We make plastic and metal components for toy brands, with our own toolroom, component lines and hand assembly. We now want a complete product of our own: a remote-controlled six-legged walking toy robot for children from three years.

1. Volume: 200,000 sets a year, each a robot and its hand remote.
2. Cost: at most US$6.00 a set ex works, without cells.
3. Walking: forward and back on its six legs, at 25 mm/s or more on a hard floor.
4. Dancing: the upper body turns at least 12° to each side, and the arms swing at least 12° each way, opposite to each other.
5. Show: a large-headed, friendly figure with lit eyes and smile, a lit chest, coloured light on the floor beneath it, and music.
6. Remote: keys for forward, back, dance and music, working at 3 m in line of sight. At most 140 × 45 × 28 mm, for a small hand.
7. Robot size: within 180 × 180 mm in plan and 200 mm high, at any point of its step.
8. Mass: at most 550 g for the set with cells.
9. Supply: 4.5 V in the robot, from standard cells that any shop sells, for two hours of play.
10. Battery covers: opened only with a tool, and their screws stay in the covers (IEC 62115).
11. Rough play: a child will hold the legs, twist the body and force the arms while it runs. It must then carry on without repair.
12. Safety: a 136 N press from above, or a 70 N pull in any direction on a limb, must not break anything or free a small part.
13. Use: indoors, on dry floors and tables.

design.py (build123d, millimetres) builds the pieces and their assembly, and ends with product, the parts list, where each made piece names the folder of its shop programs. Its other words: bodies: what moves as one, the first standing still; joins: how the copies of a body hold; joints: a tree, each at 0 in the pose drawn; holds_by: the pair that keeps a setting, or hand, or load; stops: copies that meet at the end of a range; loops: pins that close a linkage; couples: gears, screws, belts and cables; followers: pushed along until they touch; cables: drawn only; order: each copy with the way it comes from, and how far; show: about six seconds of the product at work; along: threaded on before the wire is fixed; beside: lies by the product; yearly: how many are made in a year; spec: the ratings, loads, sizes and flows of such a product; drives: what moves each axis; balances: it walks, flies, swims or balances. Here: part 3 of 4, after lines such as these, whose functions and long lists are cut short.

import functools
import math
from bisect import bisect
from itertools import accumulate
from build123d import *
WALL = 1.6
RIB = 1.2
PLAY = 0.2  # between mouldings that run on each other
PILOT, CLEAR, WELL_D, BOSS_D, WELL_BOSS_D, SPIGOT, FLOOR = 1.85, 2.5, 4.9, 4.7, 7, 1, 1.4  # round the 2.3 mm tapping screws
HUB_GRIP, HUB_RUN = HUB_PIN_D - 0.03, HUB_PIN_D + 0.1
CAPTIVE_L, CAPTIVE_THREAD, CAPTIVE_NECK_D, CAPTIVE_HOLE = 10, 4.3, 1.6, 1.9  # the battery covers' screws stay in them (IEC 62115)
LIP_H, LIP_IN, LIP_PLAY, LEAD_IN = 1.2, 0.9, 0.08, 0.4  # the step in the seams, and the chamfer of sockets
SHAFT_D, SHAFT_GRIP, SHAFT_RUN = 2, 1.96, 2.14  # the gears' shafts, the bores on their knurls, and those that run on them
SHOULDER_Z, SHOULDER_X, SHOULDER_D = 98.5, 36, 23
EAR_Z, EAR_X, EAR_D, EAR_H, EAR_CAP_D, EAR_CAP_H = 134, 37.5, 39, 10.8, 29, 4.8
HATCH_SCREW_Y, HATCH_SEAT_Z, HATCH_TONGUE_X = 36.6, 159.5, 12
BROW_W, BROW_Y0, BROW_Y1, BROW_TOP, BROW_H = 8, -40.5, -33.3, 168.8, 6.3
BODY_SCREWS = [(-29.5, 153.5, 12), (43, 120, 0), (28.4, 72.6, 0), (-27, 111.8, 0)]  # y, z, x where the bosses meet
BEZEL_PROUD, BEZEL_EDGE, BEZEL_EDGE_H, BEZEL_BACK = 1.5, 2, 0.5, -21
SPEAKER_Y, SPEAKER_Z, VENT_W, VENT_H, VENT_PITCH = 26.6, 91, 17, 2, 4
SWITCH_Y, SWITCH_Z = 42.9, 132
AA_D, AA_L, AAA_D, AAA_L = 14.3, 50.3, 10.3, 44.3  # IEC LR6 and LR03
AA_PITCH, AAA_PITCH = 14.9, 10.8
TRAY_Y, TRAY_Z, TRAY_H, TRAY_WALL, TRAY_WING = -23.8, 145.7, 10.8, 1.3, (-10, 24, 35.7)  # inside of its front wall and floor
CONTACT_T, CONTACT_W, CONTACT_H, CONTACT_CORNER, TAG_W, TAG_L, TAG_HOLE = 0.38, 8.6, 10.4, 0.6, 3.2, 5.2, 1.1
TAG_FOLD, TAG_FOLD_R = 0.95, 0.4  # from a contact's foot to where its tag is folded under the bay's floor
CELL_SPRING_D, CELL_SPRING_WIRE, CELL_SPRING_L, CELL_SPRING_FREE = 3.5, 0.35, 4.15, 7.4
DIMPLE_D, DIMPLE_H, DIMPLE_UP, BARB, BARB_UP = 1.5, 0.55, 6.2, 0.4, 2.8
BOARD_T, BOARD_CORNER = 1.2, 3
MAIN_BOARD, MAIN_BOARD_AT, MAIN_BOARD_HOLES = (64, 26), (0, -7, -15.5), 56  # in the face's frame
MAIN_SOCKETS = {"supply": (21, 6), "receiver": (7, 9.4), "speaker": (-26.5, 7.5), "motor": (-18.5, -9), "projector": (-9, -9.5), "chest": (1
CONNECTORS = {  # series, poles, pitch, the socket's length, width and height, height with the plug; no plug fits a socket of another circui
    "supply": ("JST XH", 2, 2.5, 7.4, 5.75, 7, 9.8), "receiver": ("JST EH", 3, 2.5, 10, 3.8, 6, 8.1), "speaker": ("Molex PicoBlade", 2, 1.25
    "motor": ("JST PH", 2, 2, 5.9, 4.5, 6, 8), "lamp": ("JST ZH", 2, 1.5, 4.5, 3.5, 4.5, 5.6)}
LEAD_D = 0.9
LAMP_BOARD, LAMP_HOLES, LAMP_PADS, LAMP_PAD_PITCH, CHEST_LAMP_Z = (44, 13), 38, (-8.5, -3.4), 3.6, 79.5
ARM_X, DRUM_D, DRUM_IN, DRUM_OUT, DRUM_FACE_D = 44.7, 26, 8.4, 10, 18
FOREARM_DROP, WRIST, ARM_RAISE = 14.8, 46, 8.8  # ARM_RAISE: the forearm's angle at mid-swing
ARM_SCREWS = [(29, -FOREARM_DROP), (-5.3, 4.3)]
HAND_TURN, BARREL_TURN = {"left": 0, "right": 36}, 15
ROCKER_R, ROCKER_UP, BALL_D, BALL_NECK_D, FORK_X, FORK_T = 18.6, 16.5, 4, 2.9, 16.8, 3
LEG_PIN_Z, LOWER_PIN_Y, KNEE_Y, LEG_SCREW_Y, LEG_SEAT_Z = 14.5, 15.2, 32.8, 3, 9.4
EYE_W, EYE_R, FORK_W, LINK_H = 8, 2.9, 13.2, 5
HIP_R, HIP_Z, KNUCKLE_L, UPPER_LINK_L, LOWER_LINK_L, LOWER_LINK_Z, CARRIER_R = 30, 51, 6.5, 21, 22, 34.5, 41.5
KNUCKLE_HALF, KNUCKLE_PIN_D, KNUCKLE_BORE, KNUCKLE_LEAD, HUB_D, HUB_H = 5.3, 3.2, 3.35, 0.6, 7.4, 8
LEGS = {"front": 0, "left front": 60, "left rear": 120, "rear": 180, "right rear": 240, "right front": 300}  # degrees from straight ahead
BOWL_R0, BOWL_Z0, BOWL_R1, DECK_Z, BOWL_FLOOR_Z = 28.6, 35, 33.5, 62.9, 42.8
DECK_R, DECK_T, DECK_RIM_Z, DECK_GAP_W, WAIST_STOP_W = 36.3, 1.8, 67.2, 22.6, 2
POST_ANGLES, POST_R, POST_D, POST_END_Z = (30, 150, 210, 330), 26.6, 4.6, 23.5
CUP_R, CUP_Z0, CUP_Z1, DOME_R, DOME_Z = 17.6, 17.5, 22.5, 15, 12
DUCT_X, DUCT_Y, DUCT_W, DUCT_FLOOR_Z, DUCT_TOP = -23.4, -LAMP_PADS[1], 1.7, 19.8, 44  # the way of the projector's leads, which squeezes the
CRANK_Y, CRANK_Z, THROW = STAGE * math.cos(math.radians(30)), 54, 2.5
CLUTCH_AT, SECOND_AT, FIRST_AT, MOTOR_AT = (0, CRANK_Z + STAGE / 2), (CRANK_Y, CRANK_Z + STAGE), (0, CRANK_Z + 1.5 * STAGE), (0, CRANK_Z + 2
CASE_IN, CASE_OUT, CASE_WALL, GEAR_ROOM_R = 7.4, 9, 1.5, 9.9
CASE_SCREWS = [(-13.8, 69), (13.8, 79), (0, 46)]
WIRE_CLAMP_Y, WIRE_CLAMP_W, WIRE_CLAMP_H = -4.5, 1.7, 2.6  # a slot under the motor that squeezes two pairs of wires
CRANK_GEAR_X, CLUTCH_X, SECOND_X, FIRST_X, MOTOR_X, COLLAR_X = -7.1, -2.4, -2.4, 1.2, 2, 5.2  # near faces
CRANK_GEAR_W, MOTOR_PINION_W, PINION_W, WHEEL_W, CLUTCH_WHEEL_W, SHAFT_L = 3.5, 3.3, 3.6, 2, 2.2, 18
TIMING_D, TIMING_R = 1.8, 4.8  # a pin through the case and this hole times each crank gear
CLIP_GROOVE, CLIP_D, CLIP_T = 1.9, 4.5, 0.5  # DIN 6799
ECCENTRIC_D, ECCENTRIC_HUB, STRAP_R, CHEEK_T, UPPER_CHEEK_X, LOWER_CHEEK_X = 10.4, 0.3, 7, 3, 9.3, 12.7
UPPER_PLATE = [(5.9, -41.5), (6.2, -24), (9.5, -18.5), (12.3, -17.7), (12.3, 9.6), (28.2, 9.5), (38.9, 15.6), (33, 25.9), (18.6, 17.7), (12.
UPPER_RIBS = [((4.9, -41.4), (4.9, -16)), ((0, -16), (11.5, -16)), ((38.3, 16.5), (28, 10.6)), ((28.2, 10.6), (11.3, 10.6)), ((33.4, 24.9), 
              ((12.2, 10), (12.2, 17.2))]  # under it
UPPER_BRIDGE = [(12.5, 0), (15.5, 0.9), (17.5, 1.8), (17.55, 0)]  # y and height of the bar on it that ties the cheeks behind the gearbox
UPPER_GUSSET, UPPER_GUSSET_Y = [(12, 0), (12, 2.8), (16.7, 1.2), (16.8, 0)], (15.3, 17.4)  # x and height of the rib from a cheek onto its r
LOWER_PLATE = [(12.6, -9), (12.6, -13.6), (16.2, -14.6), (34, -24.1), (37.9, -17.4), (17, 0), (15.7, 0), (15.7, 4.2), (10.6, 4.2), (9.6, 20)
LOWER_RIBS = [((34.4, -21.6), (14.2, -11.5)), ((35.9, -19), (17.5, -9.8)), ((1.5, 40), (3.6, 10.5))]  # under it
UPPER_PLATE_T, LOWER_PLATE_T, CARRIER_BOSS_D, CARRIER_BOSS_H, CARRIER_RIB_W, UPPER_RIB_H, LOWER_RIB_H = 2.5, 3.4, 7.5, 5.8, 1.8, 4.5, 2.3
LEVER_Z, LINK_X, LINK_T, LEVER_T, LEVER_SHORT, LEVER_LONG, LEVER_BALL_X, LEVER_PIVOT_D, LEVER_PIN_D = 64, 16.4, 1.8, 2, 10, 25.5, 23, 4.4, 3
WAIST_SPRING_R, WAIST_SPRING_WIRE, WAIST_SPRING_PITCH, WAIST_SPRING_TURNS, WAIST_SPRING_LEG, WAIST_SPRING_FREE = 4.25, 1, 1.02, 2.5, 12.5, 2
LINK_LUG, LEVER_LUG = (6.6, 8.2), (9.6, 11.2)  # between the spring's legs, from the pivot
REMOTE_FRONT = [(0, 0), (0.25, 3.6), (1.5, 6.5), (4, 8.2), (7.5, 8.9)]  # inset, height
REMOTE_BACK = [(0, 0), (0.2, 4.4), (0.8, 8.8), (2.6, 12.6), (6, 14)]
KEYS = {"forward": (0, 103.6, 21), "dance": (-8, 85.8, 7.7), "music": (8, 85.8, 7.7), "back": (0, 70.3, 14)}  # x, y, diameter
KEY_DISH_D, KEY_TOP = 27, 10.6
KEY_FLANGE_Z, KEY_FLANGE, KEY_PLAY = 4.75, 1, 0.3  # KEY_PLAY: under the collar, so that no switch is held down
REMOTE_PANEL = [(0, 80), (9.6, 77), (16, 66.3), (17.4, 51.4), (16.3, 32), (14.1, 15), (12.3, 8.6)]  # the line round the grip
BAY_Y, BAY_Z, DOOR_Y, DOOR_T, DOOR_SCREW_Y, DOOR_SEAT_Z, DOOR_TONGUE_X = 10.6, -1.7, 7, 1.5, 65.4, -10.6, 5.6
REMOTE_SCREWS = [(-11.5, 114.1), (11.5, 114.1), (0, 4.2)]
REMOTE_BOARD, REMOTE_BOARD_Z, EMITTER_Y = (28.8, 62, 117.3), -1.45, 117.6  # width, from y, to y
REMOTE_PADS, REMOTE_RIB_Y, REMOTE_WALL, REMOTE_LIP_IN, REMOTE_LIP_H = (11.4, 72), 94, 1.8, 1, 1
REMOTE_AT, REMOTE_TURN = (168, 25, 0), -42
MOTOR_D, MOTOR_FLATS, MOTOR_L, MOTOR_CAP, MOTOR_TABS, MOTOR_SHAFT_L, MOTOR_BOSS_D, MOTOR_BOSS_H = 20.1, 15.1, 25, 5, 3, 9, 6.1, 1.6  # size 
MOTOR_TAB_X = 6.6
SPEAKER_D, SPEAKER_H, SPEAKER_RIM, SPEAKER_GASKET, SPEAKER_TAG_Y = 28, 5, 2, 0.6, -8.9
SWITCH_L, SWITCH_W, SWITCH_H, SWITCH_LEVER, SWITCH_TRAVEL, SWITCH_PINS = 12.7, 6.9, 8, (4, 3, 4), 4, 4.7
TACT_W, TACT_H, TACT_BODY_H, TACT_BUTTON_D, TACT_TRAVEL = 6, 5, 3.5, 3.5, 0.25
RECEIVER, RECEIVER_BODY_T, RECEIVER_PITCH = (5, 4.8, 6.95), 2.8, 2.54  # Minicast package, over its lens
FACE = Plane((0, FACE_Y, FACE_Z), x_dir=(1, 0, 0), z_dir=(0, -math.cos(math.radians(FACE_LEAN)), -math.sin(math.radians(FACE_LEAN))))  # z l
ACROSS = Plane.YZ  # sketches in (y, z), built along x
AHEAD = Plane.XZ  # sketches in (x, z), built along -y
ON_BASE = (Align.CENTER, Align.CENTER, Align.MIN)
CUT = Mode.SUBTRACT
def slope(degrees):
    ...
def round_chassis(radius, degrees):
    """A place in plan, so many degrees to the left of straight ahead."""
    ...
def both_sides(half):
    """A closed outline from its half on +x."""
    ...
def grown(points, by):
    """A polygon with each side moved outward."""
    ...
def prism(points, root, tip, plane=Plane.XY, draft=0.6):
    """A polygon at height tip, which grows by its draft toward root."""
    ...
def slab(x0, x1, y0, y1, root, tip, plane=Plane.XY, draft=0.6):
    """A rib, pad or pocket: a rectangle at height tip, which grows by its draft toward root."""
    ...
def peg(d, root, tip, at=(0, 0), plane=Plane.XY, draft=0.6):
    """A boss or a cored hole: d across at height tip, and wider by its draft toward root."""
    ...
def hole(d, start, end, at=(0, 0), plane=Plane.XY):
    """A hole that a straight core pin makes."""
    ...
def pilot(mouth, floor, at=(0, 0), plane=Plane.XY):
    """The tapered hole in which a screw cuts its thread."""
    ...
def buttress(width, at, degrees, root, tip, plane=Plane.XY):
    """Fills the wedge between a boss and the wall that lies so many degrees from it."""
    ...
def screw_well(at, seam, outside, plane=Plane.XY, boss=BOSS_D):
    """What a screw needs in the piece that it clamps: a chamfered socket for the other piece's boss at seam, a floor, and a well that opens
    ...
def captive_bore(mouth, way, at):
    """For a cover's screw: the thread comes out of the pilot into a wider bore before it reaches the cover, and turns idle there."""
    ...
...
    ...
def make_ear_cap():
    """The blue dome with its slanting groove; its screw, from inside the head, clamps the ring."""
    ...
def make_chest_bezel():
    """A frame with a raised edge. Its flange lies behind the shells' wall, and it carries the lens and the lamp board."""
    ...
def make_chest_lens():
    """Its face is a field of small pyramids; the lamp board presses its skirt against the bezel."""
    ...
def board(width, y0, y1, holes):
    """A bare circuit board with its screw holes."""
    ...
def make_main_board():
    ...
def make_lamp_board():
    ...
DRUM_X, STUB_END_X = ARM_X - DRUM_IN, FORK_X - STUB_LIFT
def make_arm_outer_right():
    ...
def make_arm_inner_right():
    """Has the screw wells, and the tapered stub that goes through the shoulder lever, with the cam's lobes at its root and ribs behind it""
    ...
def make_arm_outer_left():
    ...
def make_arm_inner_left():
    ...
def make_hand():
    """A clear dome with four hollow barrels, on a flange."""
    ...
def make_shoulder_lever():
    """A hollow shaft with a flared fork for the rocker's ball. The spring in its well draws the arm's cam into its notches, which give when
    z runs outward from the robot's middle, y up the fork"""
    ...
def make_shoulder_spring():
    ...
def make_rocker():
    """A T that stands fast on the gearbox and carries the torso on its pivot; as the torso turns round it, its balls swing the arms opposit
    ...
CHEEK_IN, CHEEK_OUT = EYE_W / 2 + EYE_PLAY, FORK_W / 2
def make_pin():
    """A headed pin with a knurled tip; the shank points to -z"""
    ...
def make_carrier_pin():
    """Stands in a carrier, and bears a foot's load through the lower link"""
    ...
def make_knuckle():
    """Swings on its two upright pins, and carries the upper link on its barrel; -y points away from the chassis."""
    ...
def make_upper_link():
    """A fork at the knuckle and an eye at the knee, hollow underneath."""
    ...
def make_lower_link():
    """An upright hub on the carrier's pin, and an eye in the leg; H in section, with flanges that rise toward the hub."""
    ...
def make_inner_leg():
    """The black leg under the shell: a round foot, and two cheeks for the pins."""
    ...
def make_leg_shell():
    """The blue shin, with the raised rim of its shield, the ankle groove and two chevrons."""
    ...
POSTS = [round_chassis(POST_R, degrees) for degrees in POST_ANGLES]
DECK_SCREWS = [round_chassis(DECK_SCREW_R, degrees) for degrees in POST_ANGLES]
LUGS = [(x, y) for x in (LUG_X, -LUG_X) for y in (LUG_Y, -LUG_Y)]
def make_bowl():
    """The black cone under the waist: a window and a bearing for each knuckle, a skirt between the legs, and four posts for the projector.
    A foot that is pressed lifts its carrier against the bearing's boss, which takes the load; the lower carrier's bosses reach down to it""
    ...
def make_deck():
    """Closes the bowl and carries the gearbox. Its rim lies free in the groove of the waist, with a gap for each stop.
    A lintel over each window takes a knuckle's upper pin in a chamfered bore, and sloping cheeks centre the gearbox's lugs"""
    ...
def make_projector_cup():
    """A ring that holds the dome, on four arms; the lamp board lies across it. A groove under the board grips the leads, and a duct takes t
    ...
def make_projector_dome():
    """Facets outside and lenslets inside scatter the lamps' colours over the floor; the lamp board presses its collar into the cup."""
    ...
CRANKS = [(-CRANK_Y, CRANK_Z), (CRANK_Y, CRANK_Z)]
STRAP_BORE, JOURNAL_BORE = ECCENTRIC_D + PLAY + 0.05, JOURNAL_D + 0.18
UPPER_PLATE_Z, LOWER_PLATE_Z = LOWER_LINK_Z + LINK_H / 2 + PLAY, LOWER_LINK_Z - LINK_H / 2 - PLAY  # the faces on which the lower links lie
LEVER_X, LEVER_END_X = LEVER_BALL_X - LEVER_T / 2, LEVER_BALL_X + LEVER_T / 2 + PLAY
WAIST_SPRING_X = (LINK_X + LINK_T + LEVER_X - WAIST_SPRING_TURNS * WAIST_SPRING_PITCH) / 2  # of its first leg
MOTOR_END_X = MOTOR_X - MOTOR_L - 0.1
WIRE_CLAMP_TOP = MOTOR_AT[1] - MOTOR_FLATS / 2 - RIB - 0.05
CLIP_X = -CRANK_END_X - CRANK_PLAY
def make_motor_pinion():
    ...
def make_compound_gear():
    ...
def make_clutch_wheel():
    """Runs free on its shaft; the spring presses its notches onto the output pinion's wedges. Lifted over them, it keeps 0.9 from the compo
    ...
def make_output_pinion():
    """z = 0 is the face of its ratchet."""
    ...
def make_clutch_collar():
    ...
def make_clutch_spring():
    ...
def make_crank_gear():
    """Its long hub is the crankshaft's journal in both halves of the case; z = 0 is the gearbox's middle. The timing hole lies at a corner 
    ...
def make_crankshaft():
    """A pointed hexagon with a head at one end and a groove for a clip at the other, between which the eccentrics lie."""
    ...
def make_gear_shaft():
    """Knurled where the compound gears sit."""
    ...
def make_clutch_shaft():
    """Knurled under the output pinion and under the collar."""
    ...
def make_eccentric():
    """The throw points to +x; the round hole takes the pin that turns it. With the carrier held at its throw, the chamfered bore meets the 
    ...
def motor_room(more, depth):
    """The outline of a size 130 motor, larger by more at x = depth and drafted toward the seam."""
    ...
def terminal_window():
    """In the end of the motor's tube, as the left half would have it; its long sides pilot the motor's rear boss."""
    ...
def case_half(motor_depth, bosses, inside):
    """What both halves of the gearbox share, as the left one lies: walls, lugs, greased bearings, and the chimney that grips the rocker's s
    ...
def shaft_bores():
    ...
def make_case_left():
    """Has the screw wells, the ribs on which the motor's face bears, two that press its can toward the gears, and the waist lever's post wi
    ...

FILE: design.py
def make_case_right():
    """Has the tube for the motor, with a window for its terminals and a clamp for the wires, has the holes for the timing pins, and takes the screws."""
    y, z = MOTOR_AT
    seat = less(motor_room(RIB - 0.2, CASE_OUT), motor_room(0.05, -MOTOR_END_X))
    with BuildPart() as half:
        add(case_half(-MOTOR_END_X, [(FIRST_AT, PLAY - FIRST_X), (SECOND_AT, PLAY - SECOND_X)], [seat, slab(-1.2, 1.2, FIRST_AT[1], z - MOTOR_FLATS / 2 - 0.8, CASE_OUT, 0, ACROSS)]))
        add([hole(BOSS_D, -SPIGOT, 1, at, ACROSS) for at in CASE_SCREWS] + [hole(4.5, PLAY - FIRST_X, 1, FIRST_AT, ACROSS)])
        add([slab(WIRE_CLAMP_Y + way * WIRE_CLAMP_W / 2, WIRE_CLAMP_Y + way * (WIRE_CLAMP_W / 2 + RIB), WIRE_CLAMP_TOP - WIRE_CLAMP_H, WIRE_CLAMP_TOP + 0.5, CASE_OUT - 0.5, -MOTOR_END_X, ACROSS, 0.55) for way in (1, -1)])
        add([*shaft_bores(), *(pilot(-SPIGOT, CASE_IN - 0.4, at, ACROSS) for at in CASE_SCREWS), terminal_window()], mode=CUT)
        add([peg(WELL_D, CASE_OUT + 1, CASE_IN - 0.4, at, ACROSS) for at in CASE_SCREWS] + [hole(TIMING_D, CASE_IN - 1, CASE_OUT + 1, (along + TIMING_R, up), ACROSS) for along, up in CRANKS], mode=CUT)
        mirror(about=Plane.YZ, mode=Mode.REPLACE)
    return half.part


def cheek_blank(x, root):
    """The drafted plate from which a cheek is cut."""
    return prism(grown([(x, -25), (x + CHEEK_T, -25), (x + CHEEK_T, 25), (x, 25)], (root - CRANK_Z - STRAP_R - 1) * slope(0.55)), root, CRANK_Z + STRAP_R + 1, draft=0.55)


def cheeks(x, outline, root):
    """Two upright plates, x from the middle, each with a strap round the front and round the rear eccentric."""
    with BuildPart() as plates:
        with BuildSketch(ACROSS.offset(x - 1)):
            Polygon(*outline, align=None)
            with Locations(*CRANKS):
                Circle(STRAP_R)
                Circle(STRAP_BORE / 2, mode=CUT)
        extrude(amount=CHEEK_T + 2)
        add(cheek_blank(x, root), mode=Mode.INTERSECT)
        mirror(about=Plane.YZ)
    return plates.part


def carrier_pins(legs):
    return [round_chassis(CARRIER_R, degrees) for degrees in list(LEGS.values())[legs]]


def carrier_ribs(runs, root, tip):
    return [rib_between((way * x0, y0), (way * x1, y1), CARRIER_RIB_W, root, tip) for (x0, y0), (x1, y1) in runs for way in (1, -1)]


def make_upper_carrier():
    """Rides on the inner eccentrics, and works the front leg and the two rear side legs. Each arm is a channel, whose flanges run on beside the lower link's hub.

    A cross rib, a gusset and a bar between the cheeks carry the rear arms' roots"""
    under, top, side = UPPER_PLATE_Z, UPPER_PLATE_Z + UPPER_PLATE_T, CRANK_Y + STRAP_R
    pins = carrier_pins(slice(0, 6, 2))
    gusset = common(prism([(x, top + h) for x, h in UPPER_GUSSET], -side - 1, 0, AHEAD, 0), slab(0, HIP_R, *UPPER_GUSSET_Y, top, top + 3))
    with BuildPart() as carrier:
        with BuildSketch(Plane.XY.offset(under)):
            Polygon(*both_sides(UPPER_PLATE), align=None)
        extrude(amount=UPPER_PLATE_T)
        add(cheeks(UPPER_CHEEK_X, [(-side - 0.2, top), (side + 0.2, top), (side, CRANK_Z), (CRANK_Y, CRANK_Z + 1), (-CRANK_Y, CRANK_Z + 1), (-side, CRANK_Z)], top))
        add([peg(CARRIER_BOSS_D, under, under + CARRIER_BOSS_H, at) for at in pins])
        add(carrier_ribs(UPPER_RIBS, under + 1, under - UPPER_RIB_H))
        add([prism([(y, top + h) for y, h in UPPER_BRIDGE], -UPPER_CHEEK_X - 1, UPPER_CHEEK_X + 1, ACROSS, 0), gusset, mirrored(gusset, Plane.YZ)])
        add([hole(HUB_GRIP, under - 1, under + CARRIER_BOSS_H + 1, at) for at in pins], mode=CUT)
    return carrier.part


def make_lower_carrier():
    """Rides on the outer eccentrics, works the other three legs, and has the pin that rocks the waist link."""
    top, front, back, low = LOWER_PLATE_Z, LOWER_PLATE[1][1] + 0.1, LOWER_PLATE[7][1], CRANK_Z - STRAP_R
    outline = [(front, top), (back, top), (back + 0.15, low - 1.5), (CRANK_Y + 1.5, low + 0.2), (CRANK_Y, CRANK_Z + 2), (-CRANK_Y, CRANK_Z + 2), (front - 0.15, low + 1.2)]
    pins = carrier_pins(slice(1, 6, 2))
    with BuildPart() as carrier:
        add(prism(grown(both_sides(LOWER_PLATE), -0.04), top, top - LOWER_PLATE_T, draft=0.67))
        add(carrier_ribs(LOWER_RIBS, top - 1, top - LOWER_PLATE_T - LOWER_RIB_H))
        add(cheeks(LOWER_CHEEK_X, outline, top))
        add([peg(CARRIER_BOSS_D, top, top - CARRIER_BOSS_H, at) for at in pins])
        add(hole(LEVER_PIN_D, LOWER_CHEEK_X + 1, LINK_X + LINK_T + 0.3, (0, CRANK_Z), ACROSS))
        add([hole(HUB_GRIP, top + 1, top - CARRIER_BOSS_H - 1, at) for at in pins], mode=CUT)
    return carrier.part


def link_holes():
    """The waist link's bore and its slot."""
    with BuildPart() as holes:
        with BuildSketch(ACROSS.offset(LINK_X)):
            Circle((LEVER_PIVOT_D + PLAY) / 2)
            SlotCenterPoint((0, -LEVER_SHORT), (0, -LEVER_SHORT - THROW - 0.1), LEVER_PIN_D + PLAY)
        extrude(amount=LINK_T)
    return holes.part


def spring_lug(span, root, tip):
    """Stands between the legs of the waist spring."""
    half = WAIST_SPRING_R - WAIST_SPRING_WIRE / 2 - 0.02
    return slab(-half, half, *span, root, tip, ACROSS)


def make_waist_link():
    """Its slot takes the lower carrier's pin, and its lug drives the waist spring; the origin lies on its pivot, in the gearbox's middle."""
    r = LEVER_PIVOT_D / 2 + 1.7
    with BuildPart() as link:
        with BuildSketch(ACROSS.offset(LINK_X)):
            SlotCenterPoint((0, (-LEVER_SHORT - THROW) / 2), (0, 0), 2 * r)
            Rectangle(2 * r, LINK_LUG[1] + 0.2, align=(Align.CENTER, Align.MIN))
        extrude(amount=LINK_T)
        add(spring_lug(LINK_LUG, LINK_X + LINK_T, LEVER_X - 0.1))
        add(link_holes(), mode=CUT)
    return link.part


def make_waist_spring():
    """Its legs pinch the lugs of link and lever, so that they move as one; a torso that is held or twisted opens them, and the stops take the rest."""
    r, high = WAIST_SPRING_R, WAIST_SPRING_TURNS * WAIST_SPRING_PITCH
    with BuildPart() as spring:
        Cylinder(r + WAIST_SPRING_WIRE / 2, high + WAIST_SPRING_WIRE, align=ON_BASE)
        Cylinder(r - WAIST_SPRING_WIRE / 2, high + WAIST_SPRING_WIRE, align=ON_BASE, mode=CUT)
        add([hole(WAIST_SPRING_WIRE - 0.01, 0, -WAIST_SPRING_LEG, (x, z + WAIST_SPRING_WIRE / 2), AHEAD) for x, z in ((-r, 0), (r, high))])
    return spring.part


def make_waist_lever():
    """Its sleeve carries the waist spring, its lug is driven by it, and its ball turns the torso; the origin lies on its pivot, in the gearbox's middle."""
    r, neck = LEVER_PIVOT_D / 2 + 1.7, BALL_NECK_D / 2 - 0.25
    with BuildPart() as lever:
        with BuildSketch(ACROSS.offset(LEVER_X)):
            Circle(r)
            Polygon(*both_sides([(r, 0), (r, LEVER_LUG[1] + 0.2), (neck, LEVER_LONG - 4), (neck, LEVER_LONG)]), align=None)
        extrude(amount=LEVER_T)
        add([peg(2 * WAIST_SPRING_R - WAIST_SPRING_WIRE - 0.3, LEVER_X, LINK_X + LINK_T + 0.05, plane=ACROSS), spring_lug(LEVER_LUG, LEVER_X, LINK_X + LINK_T + 0.1)])
        add(Pos(LEVER_BALL_X, 0, LEVER_LONG) * Solid.make_sphere(BALL_D / 2))
        add(peg(LEVER_PIVOT_D + PLAY - 0.1, LINK_X + LINK_T, LEVER_END_X, plane=ACROSS, draft=0.55), mode=CUT)
    return lever.part


# ================================================================ remote
BAY_END_Y = BAY_Y + AAA_L + CELL_SPRING_L + DIMPLE_H + 2 * CONTACT_T
REMOTE_BOARD_TOP = REMOTE_BOARD_Z + BOARD_T
DOOR_Z = DOOR_T - REMOTE_BACK[-1][1]  # the door's flat inner face
DOOR_END_Y = DOOR_SCREW_Y + 4.2
REMOTE_CORNERS = (135, 45, -90)  # from each screw toward the nearest wall


def emitter_hole():
    return hole(3.2, -EMITTER_Y - 2, -EMITTER_Y - 8, plane=AHEAD)


def remote_room(side, *bosses):
    """The hollow of one of the remote's shells, less its bosses and ribs."""
    return less(remote_body(side, REMOTE_WALL), *bosses)


def remote_step(inset, deep, z0, z1):
    """The inner part of the wall at the remote's seam, from inset to deep under the skin."""
    outer, inner = (Solid.extrude(Face(remote_outline(by, z0)), (0, 0, z1 - z0)) for by in (inset, deep))
    return less(outer, inner)


def grip_line():
    """The shallow groove round the grip."""
    with BuildPart() as groove:
        with BuildSketch(Plane.XY.offset(2)):
            with BuildLine():
                path = Edge.make_spline([*((-x, y) for x, y in REMOTE_PANEL[:0:-1]), *REMOTE_PANEL])
                banks = [Spline(*(path @ (k / 30) + (path % (k / 30)).cross(Vector(0, 0, way * 0.35)) for k in range(31))) for way in (1, -1)]
                for end in (0, 1):
                    Line(banks[0] @ end, banks[1] @ end)
            make_face()
        extrude(amount=REMOTE_FRONT[-1][1])
        add(remote_body(1, 0.3), mode=CUT)
    return groove.part


def key_holes():
    return [hole(d + 0.3, 0, REMOTE_FRONT[-1][1] + 1, (x, y)) for x, y, d in KEYS.values()]


def make_remote_front():
    """The face with its four key holes and their collars, the dish round the large key, the line round the grip, and the rebate for the back's lip."""
    top, collar = REMOTE_FRONT[-1][1], KEY_FLANGE_Z + KEY_FLANGE + KEY_PLAY
    ends = [REMOTE_BOARD_TOP, REMOTE_BOARD_TOP, -SPIGOT]
    x, y, d = KEYS["forward"]
    with BuildPart() as front:
        add(less(remote_body(1), grip_line(), emitter_hole()))
        add(remote_room(1, *(peg(d + 2.6, top, collar, (x, y)) for x, y, d in KEYS.values()), *(peg(BOSS_D, top, end, at) for at, end in zip(REMOTE_SCREWS, ends)),
                        *(buttress(BOSS_D - 0.5, at, degrees, top, 1.2) for at, degrees in zip(REMOTE_SCREWS, REMOTE_CORNERS))), mode=CUT)
        add(remote_step(REMOTE_LIP_IN, REMOTE_WALL + 0.15, -1, REMOTE_LIP_H + 0.1), mode=CUT)
        add([hole(BOSS_D, end, 0.5 + REMOTE_LIP_H, at) for at, end in zip(REMOTE_SCREWS, ends)])
        add(Pos(x, y) * turned([(0, top - 0.8), (d / 2, top - 0.8), (KEY_DISH_D / 2, top + 0.05), (0, top + 0.05)]), mode=CUT)
        add(key_holes() + [pilot(end, top - 2.3, at) for at, end in zip(REMOTE_SCREWS, ends)], mode=CUT)
    return front.part


def door_outline(more):
    with BuildPart() as outline:
        y0, y1 = DOOR_Y - more, DOOR_END_Y + more
        with BuildSketch(Plane.XY.offset(DOOR_Z)):
            with Locations((0, (y0 + y1) / 2)):
                RectangleRounded(2 * (AAA_PITCH + 0.8 + more), y1 - y0, 4 + more)
            with Locations(REMOTE_SCREWS[2]):
                Circle(WELL_BOSS_D / 2 + 0.3 - more, mode=CUT)
        extrude(amount=-2 * DOOR_T)
    return outline.part


def door_tongues():
    section = [(DOOR_Y + y, DOOR_Z + z) for y, z in ((-1.7, 1.8), (0, 1.2), (0, -0.4), (1.3, -0.4), (1.2, 2.15), (-1.7, 2.8))]
    return [prism(section, x - 1.4, x + 1.4, ACROSS, 0) for x in (DOOR_TONGUE_X, -DOOR_TONGUE_X)]


def tongue_notches():
    return [slab(x - 1.7, x + 1.7, DOOR_Y - 0.1, BAY_Y + 0.1, -REMOTE_BACK[-1][1], 4.6 - REMOTE_BACK[-1][1]) for x in (DOOR_TONGUE_X, -DOOR_TONGUE_X)]

def make_remote_back():
    """Has the bay for two AAA cells (IEC LR03), the lip of the seam, the screw wells, and a rib and a boss under the board"""
    low = -REMOTE_BACK[-1][1]
    rails, slots = contact_rails(AAA_PITCH, 2, BAY_Y, BAY_END_Y, BAY_Z, BAY_Z - 9)
    tops = [REMOTE_BOARD_Z, REMOTE_BOARD_Z, 0]
    door_screw = (0, DOOR_SCREW_Y)
    bosses = [slab(-AAA_PITCH - RIB, AAA_PITCH + RIB, BAY_Y - RIB, BAY_END_Y + RIB, low, BAY_Z + RIB), slab(-AAA_PITCH - 2, AAA_PITCH + 2, DOOR_Y - RIB, DOOR_END_Y + 2.4, low, DOOR_Z + RIB),
              peg(WELL_BOSS_D + 2.6, low, DOOR_SEAT_Z + FLOOR, door_screw), peg(BOSS_D + 0.5, low, REMOTE_BOARD_Z, door_screw), slab(-1, 1, BAY_END_Y, DOOR_SCREW_Y, low, REMOTE_BOARD_Z),
              slab(-8, 8, REMOTE_RIB_Y, REMOTE_RIB_Y + RIB, low, REMOTE_BOARD_Z), *(peg(WELL_BOSS_D + 0.2, low, top, at) for at, top in zip(REMOTE_SCREWS, tops)),
              *(buttress(WELL_BOSS_D, at, degrees, low, top - 0.3) for at, top, degrees in zip(REMOTE_SCREWS, tops, REMOTE_CORNERS))]
    with BuildPart() as back:
        add(less(remote_body(-1), door_outline(0.1), emitter_hole()))
        add(remote_room(-1, *bosses), mode=CUT)
        add(less(remote_step(REMOTE_LIP_IN + LIP_PLAY, REMOTE_WALL - 0.03, 0, REMOTE_LIP_H), slab(-2, 2, EMITTER_Y, EMITTER_Y + 8, -1, 2, draft=0)))
        add(slab(-AAA_PITCH, AAA_PITCH, BAY_Y, BAY_END_Y, low - 1, BAY_Z, draft=0.55), mode=CUT)
        add(rails)
        add(slots + tag_holes(AAA_PITCH, 2, BAY_Y, BAY_END_Y, BAY_Z, BAY_Z + RIB), mode=CUT)
        add([*tongue_notches(), slab(-3, 3, DOOR_END_Y - 1, DOOR_END_Y + 1.1, low - 1, DOOR_Z)], mode=CUT)  # the last for a fingernail
        add([hole(WELL_BOSS_D + 0.3, low, DOOR_SEAT_Z, door_screw), *captive_bore(DOOR_SEAT_Z, 1, door_screw), *screw_well(REMOTE_SCREWS[2], 0, low - 1)], mode=CUT)
        add([cut for at in REMOTE_SCREWS[:2] for cut in (hole(CLEAR, low, 0, at), peg(WELL_D, low - 1, REMOTE_BOARD_Z - FLOOR, at))], mode=CUT)
    return back.part


def make_remote_door():
    """Two tongues at the tail, and a well whose narrow hole keeps the screw"""
    low, door_screw = -REMOTE_BACK[-1][1], (0, DOOR_SCREW_Y)
    with BuildPart() as door:
        add(common(remote_body(-1), door_outline(0)))
        add([peg(WELL_BOSS_D, low + 0.5, DOOR_SEAT_Z, door_screw), *door_tongues()])
        add([peg(WELL_D, low - 1, DOOR_SEAT_Z - FLOOR, door_screw), hole(CAPTIVE_HOLE, low, 0, door_screw)], mode=CUT)
    return door.part


def key(d):
    """A hollow button with a low dome, a flange, and a stem that stands on its switch."""
    r, under, edge = d / 2, KEY_FLANGE_Z, KEY_TOP - d / 28
    with BuildPart() as button:
        with BuildSketch(Plane.XZ):
            with BuildLine():
                Polyline((0, KEY_TOP), (0, under), (r + 0.9, under), (r + 0.9, under + KEY_FLANGE), (r, under + KEY_FLANGE), (r - 0.06, edge))
                TangentArc((0, KEY_TOP), (r - 0.06, edge), tangent=(1, 0))
            make_face()
            fillet(vertices().sort_by_distance((r, edge))[0], 0.5)
            Polygon((1.1, under), (r - 1.15, under), (r - 1.22, edge - 1.3), (1.17, KEY_TOP - 1.4), align=None, mode=CUT)
        revolve(axis=Axis.Z)
    return button.part


def make_key_large():
    return key(KEYS["forward"][2])


def make_key_medium():
    return key(KEYS["back"][2])


def make_key_small():
    return key(KEYS["dance"][2])


def make_remote_board():
    return board(*REMOTE_BOARD, REMOTE_SCREWS[:2])


# ================================================================ bought parts
def tapping_screw(length, washer=0.0, neck=0.0):
    """2.3 mm, pan head with a cross recess; with a washer's diameter, a washer head; with a neck's diameter, a captive screw with a short, blunt thread."""
    head = [(washer / 2, 0), (washer / 2, 0.5), (2.2, 0.6)] if washer else [(2.2, 0)]
    shank = [(0.8, -length), (1.15, 0.6 - length), (1.15, CAPTIVE_THREAD - length), (neck / 2, CAPTIVE_THREAD - length), (neck / 2, 0)] if neck else [(0.25, -length), (1.15, 1.84 - length), (1.15, 0)]
    with BuildPart() as screw:
        add(turned([(0, -length), *shank, *head, (2.2, 1.1), (1.45, 1.9), (0, 1.9)]))
        add([slab(-a, a, -b, b, 2, 0.9, draft=0) for a, b in ((1.1, 0.25), (0.25, 1.1))], mode=CUT)
    return screw.part


def make_short_screw():
    return tapping_screw(6)


def make_long_screw():
    return tapping_screw(8)


def make_washer_screw():
    return tapping_screw(6, 8)


def make_captive_screw():
    return tapping_screw(CAPTIVE_L, neck=CAPTIVE_NECK_D)


def make_crank_clip():
    """DIN 6799; it opens toward +x."""
    with BuildPart() as clip:
        with BuildSketch():
            Circle(CLIP_D / 2)
            Circle(CLIP_GROOVE / 2, mode=CUT)
            Polygon((0, 0.8), (0.9, 0.8), (CLIP_D / 2, 1.3), (CLIP_D / 2, -1.3), (0.9, -0.8), (0, -0.8), align=None, mode=CUT)
        extrude(amount=CLIP_T)
    return clip.part


def cell(d, length, nub):
    r, top = d / 2, length - 1.2
    return turned([(0, 0), (r - 0.4, 0), (r, 0.5), (r, top - 0.5), (r - 0.4, top), (nub / 2, top), (nub / 2, length), (0, length)])


def make_aa_cell():
    return cell(AA_D, AA_L, 5.1)


def make_aaa_cell():
    return cell(AAA_D, AAA_L, 3.7)


def make_motor():
    """The front face lies on z = 0."""
    with BuildPart() as motor:
        for less_by, top, length in ((0, 0, MOTOR_L - MOTOR_CAP), (1, MOTOR_CAP - MOTOR_L, MOTOR_CAP)):  # can and end cap
            with BuildSketch(Plane.XY.offset(top)):
                Circle((MOTOR_D - less_by) / 2)
                Rectangle(MOTOR_D + 1, MOTOR_FLATS - less_by, mode=Mode.INTERSECT)
            extrude(amount=-length)
        fillet(motor.faces().sort_by(Axis.Z)[-1].edges(), 0.9)
        add([hole(MOTOR_BOSS_D, 0, MOTOR_BOSS_H), hole(MOTOR_BOSS_D, -MOTOR_L, -MOTOR_L - MOTOR_TABS / 2)])
        add([slab(x - 0.2, x + 0.2, -1, 1, -MOTOR_L, -MOTOR_L - MOTOR_TABS, draft=0) for x in (MOTOR_TAB_X, -MOTOR_TAB_X)])
        add(hole(SHAFT_D + 0.04, -MOTOR_BOSS_H - 1, MOTOR_BOSS_H + 1), mode=CUT)
    return motor.part


def make_motor_shaft():
    with BuildPart() as shaft:
        add(hole(SHAFT_D, -MOTOR_BOSS_H - 0.9, MOTOR_SHAFT_L))
        chamfer(shaft.edges().group_by(Axis.Z)[-1], 0.2)
    return shaft.part


def make_speaker():
    """The gasket's face lies on z = 0."""
    r, rim = SPEAKER_D / 2, -SPEAKER_GASKET - 0.5
    with BuildPart() as speaker:
        add(turned([(0, -SPEAKER_H), (6.75, -SPEAKER_H), (6.75, -3.1), (r - 2.6, -3.1), (r - 2.3, rim), (r, rim), (r, 0), (r - SPEAKER_RIM, 0), (r - SPEAKER_RIM, -0.4), (r - 4.8, -0.4), (4.9, -1.8), (0, -0.6)]))
        add(slab(-2.6, 2.6, SPEAKER_TAG_Y - 1.8, SPEAKER_TAG_Y + 1.8, -3, -3.7, draft=0))
    return speaker.part


def make_switch():
    with BuildPart() as body:
        add([slab(0.2 - SWITCH_L / 2, SWITCH_L / 2 - 0.2, 0.2 - SWITCH_W / 2, SWITCH_W / 2 - 0.2, 0, 1, draft=0), slab(-SWITCH_L / 2, SWITCH_L / 2, -SWITCH_W / 2, SWITCH_W / 2, 0.8, SWITCH_H, draft=0)])
        with Locations((0, 0, SWITCH_H)):
            Box(SWITCH_LEVER[0] + SWITCH_TRAVEL + 0.2, SWITCH_LEVER[1] + 0.2, 2, mode=CUT)
        with Locations(*((k * SWITCH_PINS, 0, -1.2) for k in (-1, 0, 1))):
            Box(1.2, 0.4, 4)
    return body.part


def make_switch_lever():
    along, across, out = SWITCH_LEVER
    with BuildPart() as lever:
        with Locations((-SWITCH_TRAVEL / 2, 0, SWITCH_H - 0.95)):
            Box(along, across, out + 0.95, align=ON_BASE)
    return lever.part


def make_key_switch():
    with BuildPart() as body:
        Box(TACT_W, TACT_W, TACT_BODY_H, align=ON_BASE)
        with GridLocations(TACT_W + 1, 4.5, 2, 2):
            Box(2, 0.7, 0.3, align=ON_BASE)
        add(hole(TACT_BUTTON_D + 0.2, TACT_BODY_H - 0.8 - TACT_TRAVEL, TACT_H), mode=CUT)
    return body.part


def make_key_switch_button():
    with BuildPart() as button:
        add(hole(TACT_BUTTON_D, TACT_BODY_H - 0.8, TACT_H))
        chamfer(button.faces().sort_by(Axis.Z)[-1].edges(), 0.15)
    return button.part


def make_emitter():
    with BuildPart() as lamp:
        add([hole(3.8, 0, 1), hole(3, 0, 3.66), slab(-1.5, 1.5, -0.25, 0.25, -4, 0, draft=0)])
        with Locations((0, 0, 3.66)):
            Sphere(1.5)
    return lamp.part


def make_receiver():
    """Its lens looks along -y, and its three legs point to -z."""
    width, depth, height = RECEIVER
    with BuildPart() as receiver:
        with Locations((0, (depth - RECEIVER_BODY_T) / 2)):
            Box(width, RECEIVER_BODY_T, height, align=ON_BASE)
            with GridLocations(RECEIVER_PITCH, 1, 3, 1):
                Box(0.5, 0.4, 4, align=(Align.CENTER, Align.CENTER, Align.MAX))
        with Locations((0, depth / 2 - RECEIVER_BODY_T, height - width / 2)):
            Sphere(depth - RECEIVER_BODY_T)
    return receiver.part


def plug_body(name, more):
    """A plug and its key, larger by more; the board lies under z = 0."""
    _, _, _, length, width, _, mated = CONNECTORS[name]
    x, y = length / 2 - 0.5 + more, width / 2 - 0.5 + more
    return slab(-x, x, -y, y, 1.2, mated, draft=0) + slab(-0.4 - more, 0.4 + more, 0, width / 2 + more, 1.8, mated, draft=0)


def socket_body(name):
    _, _, _, length, width, height, _ = CONNECTORS[name]
    return less(slab(-length / 2, length / 2, -width / 2, width / 2, 0, height, draft=0), plug_body(name, 0.05))


def make_supply_socket():
    return socket_body("supply")


def make_supply_plug():
    return plug_body("supply", 0)


def make_receiver_socket():
    return socket_body("receiver")


def make_receiver_plug():
    return plug_body("receiver", 0)


def make_speaker_socket():
    return socket_body("speaker")


def make_speaker_plug():
    return plug_body("speaker", 0)


def make_motor_socket():
    return socket_body("motor")


def make_motor_plug():
    return plug_body("motor", 0)


def make_lamp_socket():
    return socket_body("lamp")


def make_lamp_plug():
    return plug_body("lamp", 0)


# ================================================================ places, at the change of step: both throws level, the upper carrier at the rear
LEVER_TURN = math.degrees(math.atan2(THROW, LEVER_SHORT))
WAIST_TURN = math.degrees(math.atan2(LEVER_LONG * math.sin(math.radians(LEVER_TURN)), LEVER_BALL_X))
ARM_SWING = math.degrees(math.atan2(ROCKER_R * math.sin(math.radians(WAIST_TURN)), ROCKER_UP))
FLIP = Rot(180, 0, 0)
CHASSIS = Rot(0, 0, -WAIST_TURN)
UPPER_CARRIER, LOWER_CARRIER = CHASSIS * Pos(0, THROW, 0), CHASSIS * Pos(0, -THROW, 0)
LEVER = CHASSIS * Pos(0, 0, LEVER_Z) * Rot(-LEVER_TURN, 0, 0)
REMOTE = Pos(REMOTE_AT) * Rot(0, 0, REMOTE_TURN) * Rot(90, 0, 0)
SIDES = {"left": 1, "right": -1}
SWINGS = {side: Pos(0, 0, SHOULDER_Z) * Rot(way * ARM_SWING, 0, 0) for side, way in SIDES.items()}
ARM = {side: SWINGS[side] * Rot(-ARM_RAISE, 0, 0) * Plane((way * ARM_X, 0, 0), x_dir=(0, -1, 0), z_dir=(-1, 0, 0)).location for side, way in SIDES.items()}
FORK = {side: SWINGS[side] * Plane((0, 0, 0), x_dir=(0, way, 0), z_dir=(way, 0, 0)).location for side, way in SIDES.items()}
EAR = {side: Plane((way * EAR_X, 0, EAR_Z), x_dir=(0, way, 0), z_dir=(way, 0, 0)).location for side, way in SIDES.items()}
MAIN = FACE.location * Pos(MAIN_BOARD_AT) * Pos(0, 0, -BOARD_T)
LAMPS = [Pos(0, BEZEL_BACK + BOARD_T, CHEST_LAMP_Z) * Rot(90, 0, 0), CHASSIS * Pos(0, 0, CUP_Z1 + BOARD_T) * FLIP]  # chest, projector
SPEAKER = Pos(0, SPEAKER_Y, SPEAKER_Z) * Rot(-90, 0, 0)
SWITCH = Pos(0, SWITCH_Y, SWITCH_Z) * Rot(-90, 0, 0)
EYE = Pos(0, (BROW_Y0 + BROW_Y1) / 2, BROW_TOP - 1.1 - RECEIVER[2])
SOCKETS = {name: MAIN * Pos(*at) * FLIP for name, at in MAIN_SOCKETS.items()}
KEY_PLACES = {name: REMOTE * Pos(x, y) for name, (x, y, _) in KEYS.items()}
ON_REMOTE_BOARD = Pos(0, 0, REMOTE_BOARD_TOP)


def shaft(at, x=0.0):
    """A place on one of the gearbox's axes, with z across the chassis."""
    return CHASSIS * ACROSS.location * Pos(*at, x)


def leg_places(k, degrees):
    """Knuckle, upper link, leg and lower link of one leg, from where its carrier stands."""
    upper = k % 2 == 0
    hip = Vector(*round_chassis(HIP_R, degrees))
    out = Vector(*round_chassis(CARRIER_R, degrees)) + Vector(0, THROW if upper else -THROW) - hip
    knuckle = CHASSIS * Pos(hip.X, hip.Y, HIP_Z) * Rot(0, 0, math.degrees(math.atan2(out.X, -out.Y)))
    run, drop, shin = out.length + LOWER_LINK_L - KNUCKLE_L, HIP_Z - LOWER_LINK_Z, KNEE_Y - LOWER_PIN_Y
    span = math.hypot(run, drop)
    lift = math.acos((UPPER_LINK_L ** 2 + span ** 2 - shin ** 2) / (2 * UPPER_LINK_L * span)) - math.atan2(drop, run)
    lean = math.asin((run - UPPER_LINK_L * math.cos(lift)) / shin)
    link = knuckle * Pos(0, -KNUCKLE_L, 0) * Rot(-math.degrees(lift), 0, 0)
    leg = link * Pos(0, -UPPER_LINK_L, 0) * Rot(90 + math.degrees(lift - lean), 0, 0) * Pos(0, -KNEE_Y, -LEG_PIN_Z)
    return knuckle, link, leg, knuckle * Pos(0, -out.length, -drop) * Rot(0, 180 * upper, 0)


def bay_places(floor, pitch, count, y0, y1, d):
    """Contacts (bridges first), springs and cells of a bay whose floor lies on z = 0 of floor."""
    def wall(x, end):
        return floor * Plane((x, y1 if end else y0, 0), x_dir=(1 if end else -1, 0, 0), z_dir=(0, -1 if end else 1, 0)).location

    springs = [wall((k - (count - 1) / 2) * pitch, (k + count) % 2) * Pos(0, DIMPLE_UP, CONTACT_T) for k in range(count)]
    return [wall(x, end) for x, _, end in contact_seats(pitch, count)], springs, [spring * Pos(0, d / 2 - DIMPLE_UP, CELL_SPRING_L) for spring in springs]


KNUCKLES, UPPER_LINKS, SHINS, LOWER_LINKS = zip(*(leg_places(k, degrees) for k, degrees in enumerate(LEGS.values())))
TRAY_CONTACTS, TRAY_SPRINGS, TRAY_CELLS = bay_places(Pos(0, 0, TRAY_Z), AA_PITCH, 3, TRAY_Y, TRAY_Y + BAY_L, AA_D)
BAY_CONTACTS, BAY_SPRINGS, BAY_CELLS = bay_places(REMOTE * Pos(0, 0, BAY_Z) * Rot(0, 180, 0), AAA_PITCH, 2, BAY_Y, BAY_END_Y, AAA_D)
SIDEWAYS = Pos(CHEEK_OUT + 0.05, 0, 0) * Rot(0, 90, 0)
PINS = [place for link, shin in zip(UPPER_LINKS, SHINS)  # three a leg: hip, knee, lower link
        for place in (link * SIDEWAYS, shin * Pos(0, KNEE_Y, LEG_PIN_Z) * SIDEWAYS, shin * Pos(0, LOWER_PIN_Y, LEG_PIN_Z) * SIDEWAYS)]
ECCENTRICS = [shaft(at) * Rot(0, 0, 180 * tier) * Rot(180 * far, 0, 0) * Pos(0, 0, CASE_OUT + 0.1 + tier * (ECCENTRIC_HUB + CHEEK_T)) for tier in (0, 1) for at in CRANKS for far in (0, 1)]
UNDER_FLOOR = SPIGOT + FLOOR  # from a seam to the head of the screw that crosses it
KEY_PIECES = {"forward": "Large key-1", "dance": "Small key-1", "music": "Small key-2", "back": "Medium key-1"}

if __name__ == "__main__":
    short_screw, long_screw, pin, eccentric, gear_shaft = make_short_screw(), make_long_screw(), make_pin(), make_eccentric(), make_gear_shaft()
    knuckle, upper_link, lower_link, inner_leg, leg_shell = make_knuckle(), make_upper_link(), make_lower_link(), make_inner_leg(), make_leg_shell()
    ear_cap, hand, shoulder_lever, lamp_board, compound_gear = make_ear_cap(), make_hand(), make_shoulder_lever(), make_lamp_board(), make_compound_gear()
    crank_gear, crankshaft, crank_clip, washer_screw, shoulder_spring = make_crank_gear(), make_crankshaft(), make_crank_clip(), make_washer_screw(), make_shoulder_spring()
    cell_terminal, cell_bridge, cell_spring = make_cell_terminal(), make_cell_bridge(), make_cell_spring()
    aa_cell, aaa_cell, key_small, key_switch, key_switch_button = make_aa_cell(), make_aaa_cell(), make_key_small(), make_key_switch(), make_key_switch_button()
    captive_screw, carrier_pin, lamp_socket, lamp_plug = make_captive_screw(), make_carrier_pin(), make_lamp_socket(), make_lamp_plug()
    assembly = Compound(children=[
        Location() * make_body_shell_left(),  # Left body shell-1
        Location() * make_body_shell_right(),  # Right body shell-1
        *[Pos(meet - UNDER_FLOOR, y, z) * Rot(0, -90, 0) * long_screw for y, z, meet in BODY_SCREWS],  # Body screw
        Location() * make_hatch(),  # Hatch-1
        Pos(0, HATCH_SCREW_Y, HATCH_SEAT_Z + FLOOR) * captive_screw,  # Hatch screw-1
        Location() * make_battery_tray(),  # Battery tray-1
        *[place * cell_bridge for place in TRAY_CONTACTS[:2]],  # Cell bridge
        *[place * cell_terminal for place in TRAY_CONTACTS[2:] + BAY_CONTACTS[1:]],  # Cell terminal
        *[place * cell_spring for place in TRAY_SPRINGS + BAY_SPRINGS],  # Cell spring
        *[place * aa_cell for place in TRAY_CELLS],  # AA cell
        Location() * make_receiver_window(),  # Receiver window-1
        EYE * make_receiver(),  # Receiver-1
        FACE.location * make_visor(),  # Visor-1
        FACE.location * make_face_mask(),  # Face mask-1
        FACE.location * make_light_box(),  # Light box-1
        MAIN * make_main_board(),  # Main board-1
        SOCKETS["supply"] * make_supply_socket(),  # Supply socket-1
        SOCKETS["supply"] * make_supply_plug(),  # Supply plug-1
        SOCKETS["receiver"] * make_receiver_socket(),  # Receiver socket-1
        SOCKETS["receiver"] * make_receiver_plug(),  # Receiver plug-1
        SOCKETS["speaker"] * make_speaker_socket(),  # Speaker socket-1
        SOCKETS["speaker"] * make_speaker_plug(),  # Speaker plug-1
        SOCKETS["motor"] * make_motor_socket(),  # Motor socket-1
        SOCKETS["motor"] * make_motor_plug(),  # Motor plug-1
        *[SOCKETS[name] * lamp_socket for name in ("projector", "chest")],  # Lamp socket
        *[SOCKETS[name] * lamp_plug for name in ("projector", "chest")],  # Lamp plug
        *[place * lamp_board for place in LAMPS],  # Lamp board
        *[place * Pos(way * span / 2, 0) * FLIP * short_screw for place, span in ((MAIN, MAIN_BOARD_HOLES), (LAMPS[0], LAMP_HOLES), (LAMPS[1], LAMP_HOLES)) for way in (1, -1)],  # Board screw
        EAR["left"] * make_ear_ring_left(),  # Left ear ring-1
        EAR["right"] * make_ear_ring_right(),  # Right ear ring-1
        *[EAR[side] * Rot(0, 0, 50 * way) * ear_cap for side, way in SIDES.items()],  # Ear cap
        *[EAR[side] * Pos(0, 0, -WALL) * FLIP * long_screw for side in SIDES],  # Ear screw
        Location() * make_chest_bezel(),  # Chest bezel-1
        Location() * make_chest_lens(),  # Chest lens-1
        SPEAKER * make_speaker(),  # Speaker-1
        SWITCH * make_switch(),  # Switch-1
        SWITCH * make_switch_lever(),  # Switch lever-1
        ARM["left"] * make_arm_outer_left(),  # Left outer arm-1
        ARM["left"] * make_arm_inner_left(),  # Left inner arm-1
        ARM["right"] * make_arm_outer_right(),  # Right outer arm-1
        ARM["right"] * make_arm_inner_right(),  # Right inner arm-1
        *[ARM[side] * Pos(WRIST, -FOREARM_DROP) * ACROSS.location * Rot(0, 0, HAND_TURN[side]) * hand for side in SIDES],  # Hand
        *[ARM[side] * Pos(*at, way * UNDER_FLOOR) * Rot(90 - 90 * way, 0, 0) * long_screw for side, way in SIDES.items() for at in ARM_SCREWS],  # Arm screw
        *[FORK[side] * shoulder_lever for side in SIDES],  # Shoulder lever
        *[FORK[side] * Pos(0, 0, STUB_END_X) * shoulder_spring for side in SIDES],  # Shoulder spring
        *[FORK[side] * Pos(0, 0, STUB_END_X) * FLIP * washer_screw for side in SIDES],  # Shoulder screw
        CHASSIS * make_rocker(),  # Rocker-1
        CHASSIS * make_bowl(),  # Bowl-1
        CHASSIS * make_deck(),  # Deck-1
        *[CHASSIS * Pos(*at, DECK_Z + DECK_T) * short_screw for at in DECK_SCREWS + LUGS],  # Deck screw
        CHASSIS * make_projector_cup(),  # Projector cup-1
        CHASSIS * make_projector_dome(),  # Projector dome-1
        *[CHASSIS * Pos(*at, POST_END_Z - FLOOR) * FLIP * short_screw for at in POSTS],  # Cup screw
        CHASSIS * make_case_left(),  # Left case-1
        CHASSIS * make_case_right(),  # Right case-1
        *[shaft(at, UNDER_FLOOR) * long_screw for at in CASE_SCREWS],  # Case screw
        shaft(MOTOR_AT, MOTOR_X) * make_motor(),  # Motor-1
        shaft(MOTOR_AT, MOTOR_X) * make_motor_shaft(),  # Motor shaft-1
        shaft(MOTOR_AT, MOTOR_X + MOTOR_BOSS_H + PLAY) * make_motor_pinion(),  # Motor pinion-1
        *[shaft(at, x) * compound_gear for at, x in ((FIRST_AT, FIRST_X), (SECOND_AT, SECOND_X))],  # Compound gear
        *[shaft(at) * gear_shaft for at in (FIRST_AT, SECOND_AT)],  # Gear shaft
        shaft(CLUTCH_AT) * make_clutch_shaft(),  # Clutch shaft-1
        shaft(CLUTCH_AT, CLUTCH_X) * make_output_pinion(),  # Output pinion-1
        shaft(CLUTCH_AT, CLUTCH_X) * make_clutch_wheel(),  # Clutch wheel-1
        shaft(CLUTCH_AT, CLUTCH_X + CLUTCH_WHEEL_W) * make_clutch_spring(),  # Clutch spring-1
        shaft(CLUTCH_AT, COLLAR_X) * make_clutch_collar(),  # Clutch collar-1
        *[shaft(at) * crank_gear for at in CRANKS],  # Crank gear
        *[shaft(at) * crankshaft for at in CRANKS],  # Crankshaft
        *[shaft(at, CLIP_X - CLIP_T) * Rot(0, 0, -90) * crank_clip for at in CRANKS],  # Crank clip
        *[place * eccentric for place in ECCENTRICS],  # Eccentric
        UPPER_CARRIER * make_upper_carrier(),  # Upper carrier-1
        LOWER_CARRIER * make_lower_carrier(),  # Lower carrier-1
        LEVER * make_waist_link(),  # Waist link-1
        LEVER * ACROSS.location * Pos(0, 0, WAIST_SPRING_X - WAIST_SPRING_WIRE / 2) * make_waist_spring(),  # Waist spring-1
        LEVER * make_waist_lever(),  # Waist lever-1
        shaft((0, LEVER_Z), LEVER_END_X) * washer_screw,  # Lever screw-1
        *[place * knuckle for place in KNUCKLES],  # Knuckle
        *[place * upper_link for place in UPPER_LINKS],  # Upper link
        *[place * lower_link for place in LOWER_LINKS],  # Lower link
        *[place * inner_leg for place in SHINS],  # Inner leg
        *[place * leg_shell for place in SHINS],  # Leg shell
        *[place * Pos(0, LEG_SCREW_Y, LEG_SEAT_Z - UNDER_FLOOR) * FLIP * long_screw for place in SHINS],  # Leg screw
        *[place * pin for place in PINS],  # Pin
        *[place * Pos(0, 0, HUB_H - LINK_H / 2 + 0.1) * carrier_pin for place in LOWER_LINKS],  # Carrier pin
        REMOTE * make_remote_front(),  # Remote front-1
        REMOTE * make_remote_back(),  # Remote back-1
        *[REMOTE * Pos(*at, z) * FLIP * long_screw for at, z in zip(REMOTE_SCREWS, (REMOTE_BOARD_Z - FLOOR, REMOTE_BOARD_Z - FLOOR, -UNDER_FLOOR))],  # Remote screw
        REMOTE * make_remote_door(),  # Remote door-1
        REMOTE * Pos(0, DOOR_SCREW_Y, DOOR_SEAT_Z - FLOOR) * FLIP * captive_screw,  # Door screw-1
        BAY_CONTACTS[0] * make_remote_bridge(),  # Remote bridge-1
        *[place * aaa_cell for place in BAY_CELLS],  # AAA cell
        REMOTE * Pos(0, 0, REMOTE_BOARD_Z) * make_remote_board(),  # Remote board-1
        REMOTE * Pos(0, EMITTER_Y) * Rot(-90, 0, 0) * make_emitter(),  # Emitter-1
        *[place * ON_REMOTE_BOARD * key_switch for place in KEY_PLACES.values()],  # Key switch
        *[place * ON_REMOTE_BOARD * key_switch_button for place in KEY_PLACES.values()],  # Key switch button
        KEY_PLACES["forward"] * make_key_large(),  # Large key-1
        *[KEY_PLACES[name] * key_small for name in ("dance", "music")],  # Small key
        KEY_PLACES["back"] * make_key_medium(),  # Medium key-1
    ])


# ================================================================ the product
def spot(place, *point):
    return [round(value, 4) for value in (place * Pos(*point or (0, 0, 0))).position]


def way(place, x, y, z):
    return [round(value, 6) for value in (place * Pos(x, y, z)).position - place.position]


def copies(name, *numbers):
    """Copies by their numbers; three dots between two numbers stand for all between."""
    return [f"{name}-{k}" for k in (range(numbers[0], numbers[2] + 1) if ... in numbers else numbers)]


def made(folder, material, finish, **more):
    return {"folder": folder, "material": material, "finish": finish, **more}


def hinge(name, on, moves, place, axis=(0, 0, 1), **more):
    return {"name": name, "type": "hinge", "on": on, "moves": moves, "at": spot(place), "axis": way(place, *axis), **more}


def put(names, toward=None, travel=30, **more):
    return {"put": [names] if isinstance(names, str) else names, **({"from": toward, "travel": travel} if toward else {}), **more}


def built(name, toward, travel, *steps):
    """A group that is built aside, and then put in."""
    return [{"group": name, "steps": list(steps)}, put("@" + name, toward, travel)]


def leads(colours, *stations, across=(1, 0, 0)):
    """Wires side by side, through stations of (body, point); a station may give each wire a point of its own."""
    wires = []
    for k, colour in enumerate(colours):
        side = Vector(across) * (k - (len(colours) - 1) / 2) * LEAD_D
        points = [Vector(*at[k]) if isinstance(at[0], list) else Vector(*at) + side for _, at in stations]
        ways = [((b - p).normalized() if b != p else Vector()) + ((p - a).normalized() if a != p else Vector()) for a, p, b in zip(points[:1] + points, points, points[1:] + points[-1:])]
        through = [[body, [round(v, 2) for v in point], [round(v, 3) for v in heading.normalized()]] for (body, _), point, heading in zip(stations, points, ways)]
        wires.append({"d": LEAD_D, "finish": colour + " plastic", "through": through})
    return wires


def poles(place, x, y, z, count, pitch):
    return [spot(place, x + (k - (count - 1) / 2) * pitch, y, z) for k in range(count)]


def socket(name, down=False):
    """The stations by which wires leave a plug on the main board, straight or in a bend downward."""
    _, count, pitch, *_, mated = CONNECTORS.get(name, CONNECTORS["lamp"])
    run = [(0, -0.5), (0.2, 1.1), (1.5, 3.4), (4, 4.5)] if down else [(0, -0.5), (0, 2.5)]
    return [("torso", poles(SOCKETS[name], 0, y, mated + z, count, pitch)) for y, z in run]

def clamped(layer):
    """The stations by which a pair of wires comes round the motor's tube and runs through the clamp under it."""
    x, z = -11 - 2.6 * layer, WIRE_CLAMP_TOP - 0.65 - layer * LEAD_D
    round_tube = [spot(CHASSIS, x + along, *at) for along, *at in ((4, -16.2, 97), (0, -13.8, 76), (0, -12, 68.6), (0, -7.6, 67))]
    in_slot = [[spot(CHASSIS, x + along, WIRE_CLAMP_Y + side * LEAD_D / 2, z + up) for side in (1, -1)] for along, up in ((-1, -4.6), (-3.2, -1.1), (-6.6, 0), (MOTOR_END_X - x - 1.2, 0))]
    return [("chassis", at) for at in round_tube + in_slot]


def ducted():
    """The stations by which the projector's pair comes down the cup's duct, runs through the groove under the lamp board and rises to its pads."""
    low, pads = DUCT_FLOOR_Z + LEAD_D / 2 + 0.05, [LAMP_PADS[0] + side * LAMP_PAD_PITCH / 2 for side in (-1, 1)]
    run = [(DUCT_X + 0.2, DUCT_TOP + 4), (DUCT_X + 0.05, DUCT_TOP - 4), (DUCT_X + 0.05, low + 7), (DUCT_X + 0.1, low + 3.5), (DUCT_X + 1.2, low + 1.1), (DUCT_X + 3.6, low + 0.1), (-CUP_R, low), (1 - DOME_R, low)]
    stations = [[spot(CHASSIS, x, DUCT_Y + side * LEAD_D / 2, z) for side in (1, -1)] for x, z in run]
    stations += [[spot(CHASSIS, x - back, DUCT_Y + side * aside, z) for x, side in zip(pads, (1, -1))] for back, aside, z in ((2.4, 0.45, low + 0.3), (0, 0, CUP_Z1 - 0.1))]
    return [("chassis", at) for at in stations]


def tag(contact):
    return spot(contact, 0, -TAG_FOLD - TAG_FOLD_R - CONTACT_T, CONTACT_T + TAG_FOLD_R + TAG_L - TAG_W / 2 - TAG_FOLD - TAG_BEND_L)


BLUE, BLACK, GREY, WHITE, ORANGE, NATURAL = (colour + " plastic" for colour in ("#1250f0", "#141416", "#58585e", "#f0f0f0", "#f85a10", "#e8e6dc"))
POM, WIRE, STEEL = "acetal (POM)", "cold-heading steel C10C", "zinc steel"
X_AXIS, UP, DOWN, LEFT, RIGHT = (1, 0, 0), [0, 0, 1], [0, 0, -1], [1, 0, 0], [-1, 0, 0]
TO_LEFT, TO_RIGHT = way(CHASSIS, 1, 0, 0), way(CHASSIS, -1, 0, 0)
KEY_SIDE, DOOR_SIDE = way(REMOTE, 0, 0, 1), way(REMOTE, 0, 0, -1)
CARRIERS = ["upper carrier", "lower carrier"]
NUMBERED_LEGS = list(enumerate(LEGS, 1))
SWING_ON, SWING_BACK, SIDE_LIFT, SIDE_KNEE = [-1, 22], [-22, 1], [-9, 6], [-4, 15]
END_LEG = [-1, 1], [-6, 10], [-25, 2], [-1, 1]  # the front and the rear leg stride from the knee, and swing by their play alone
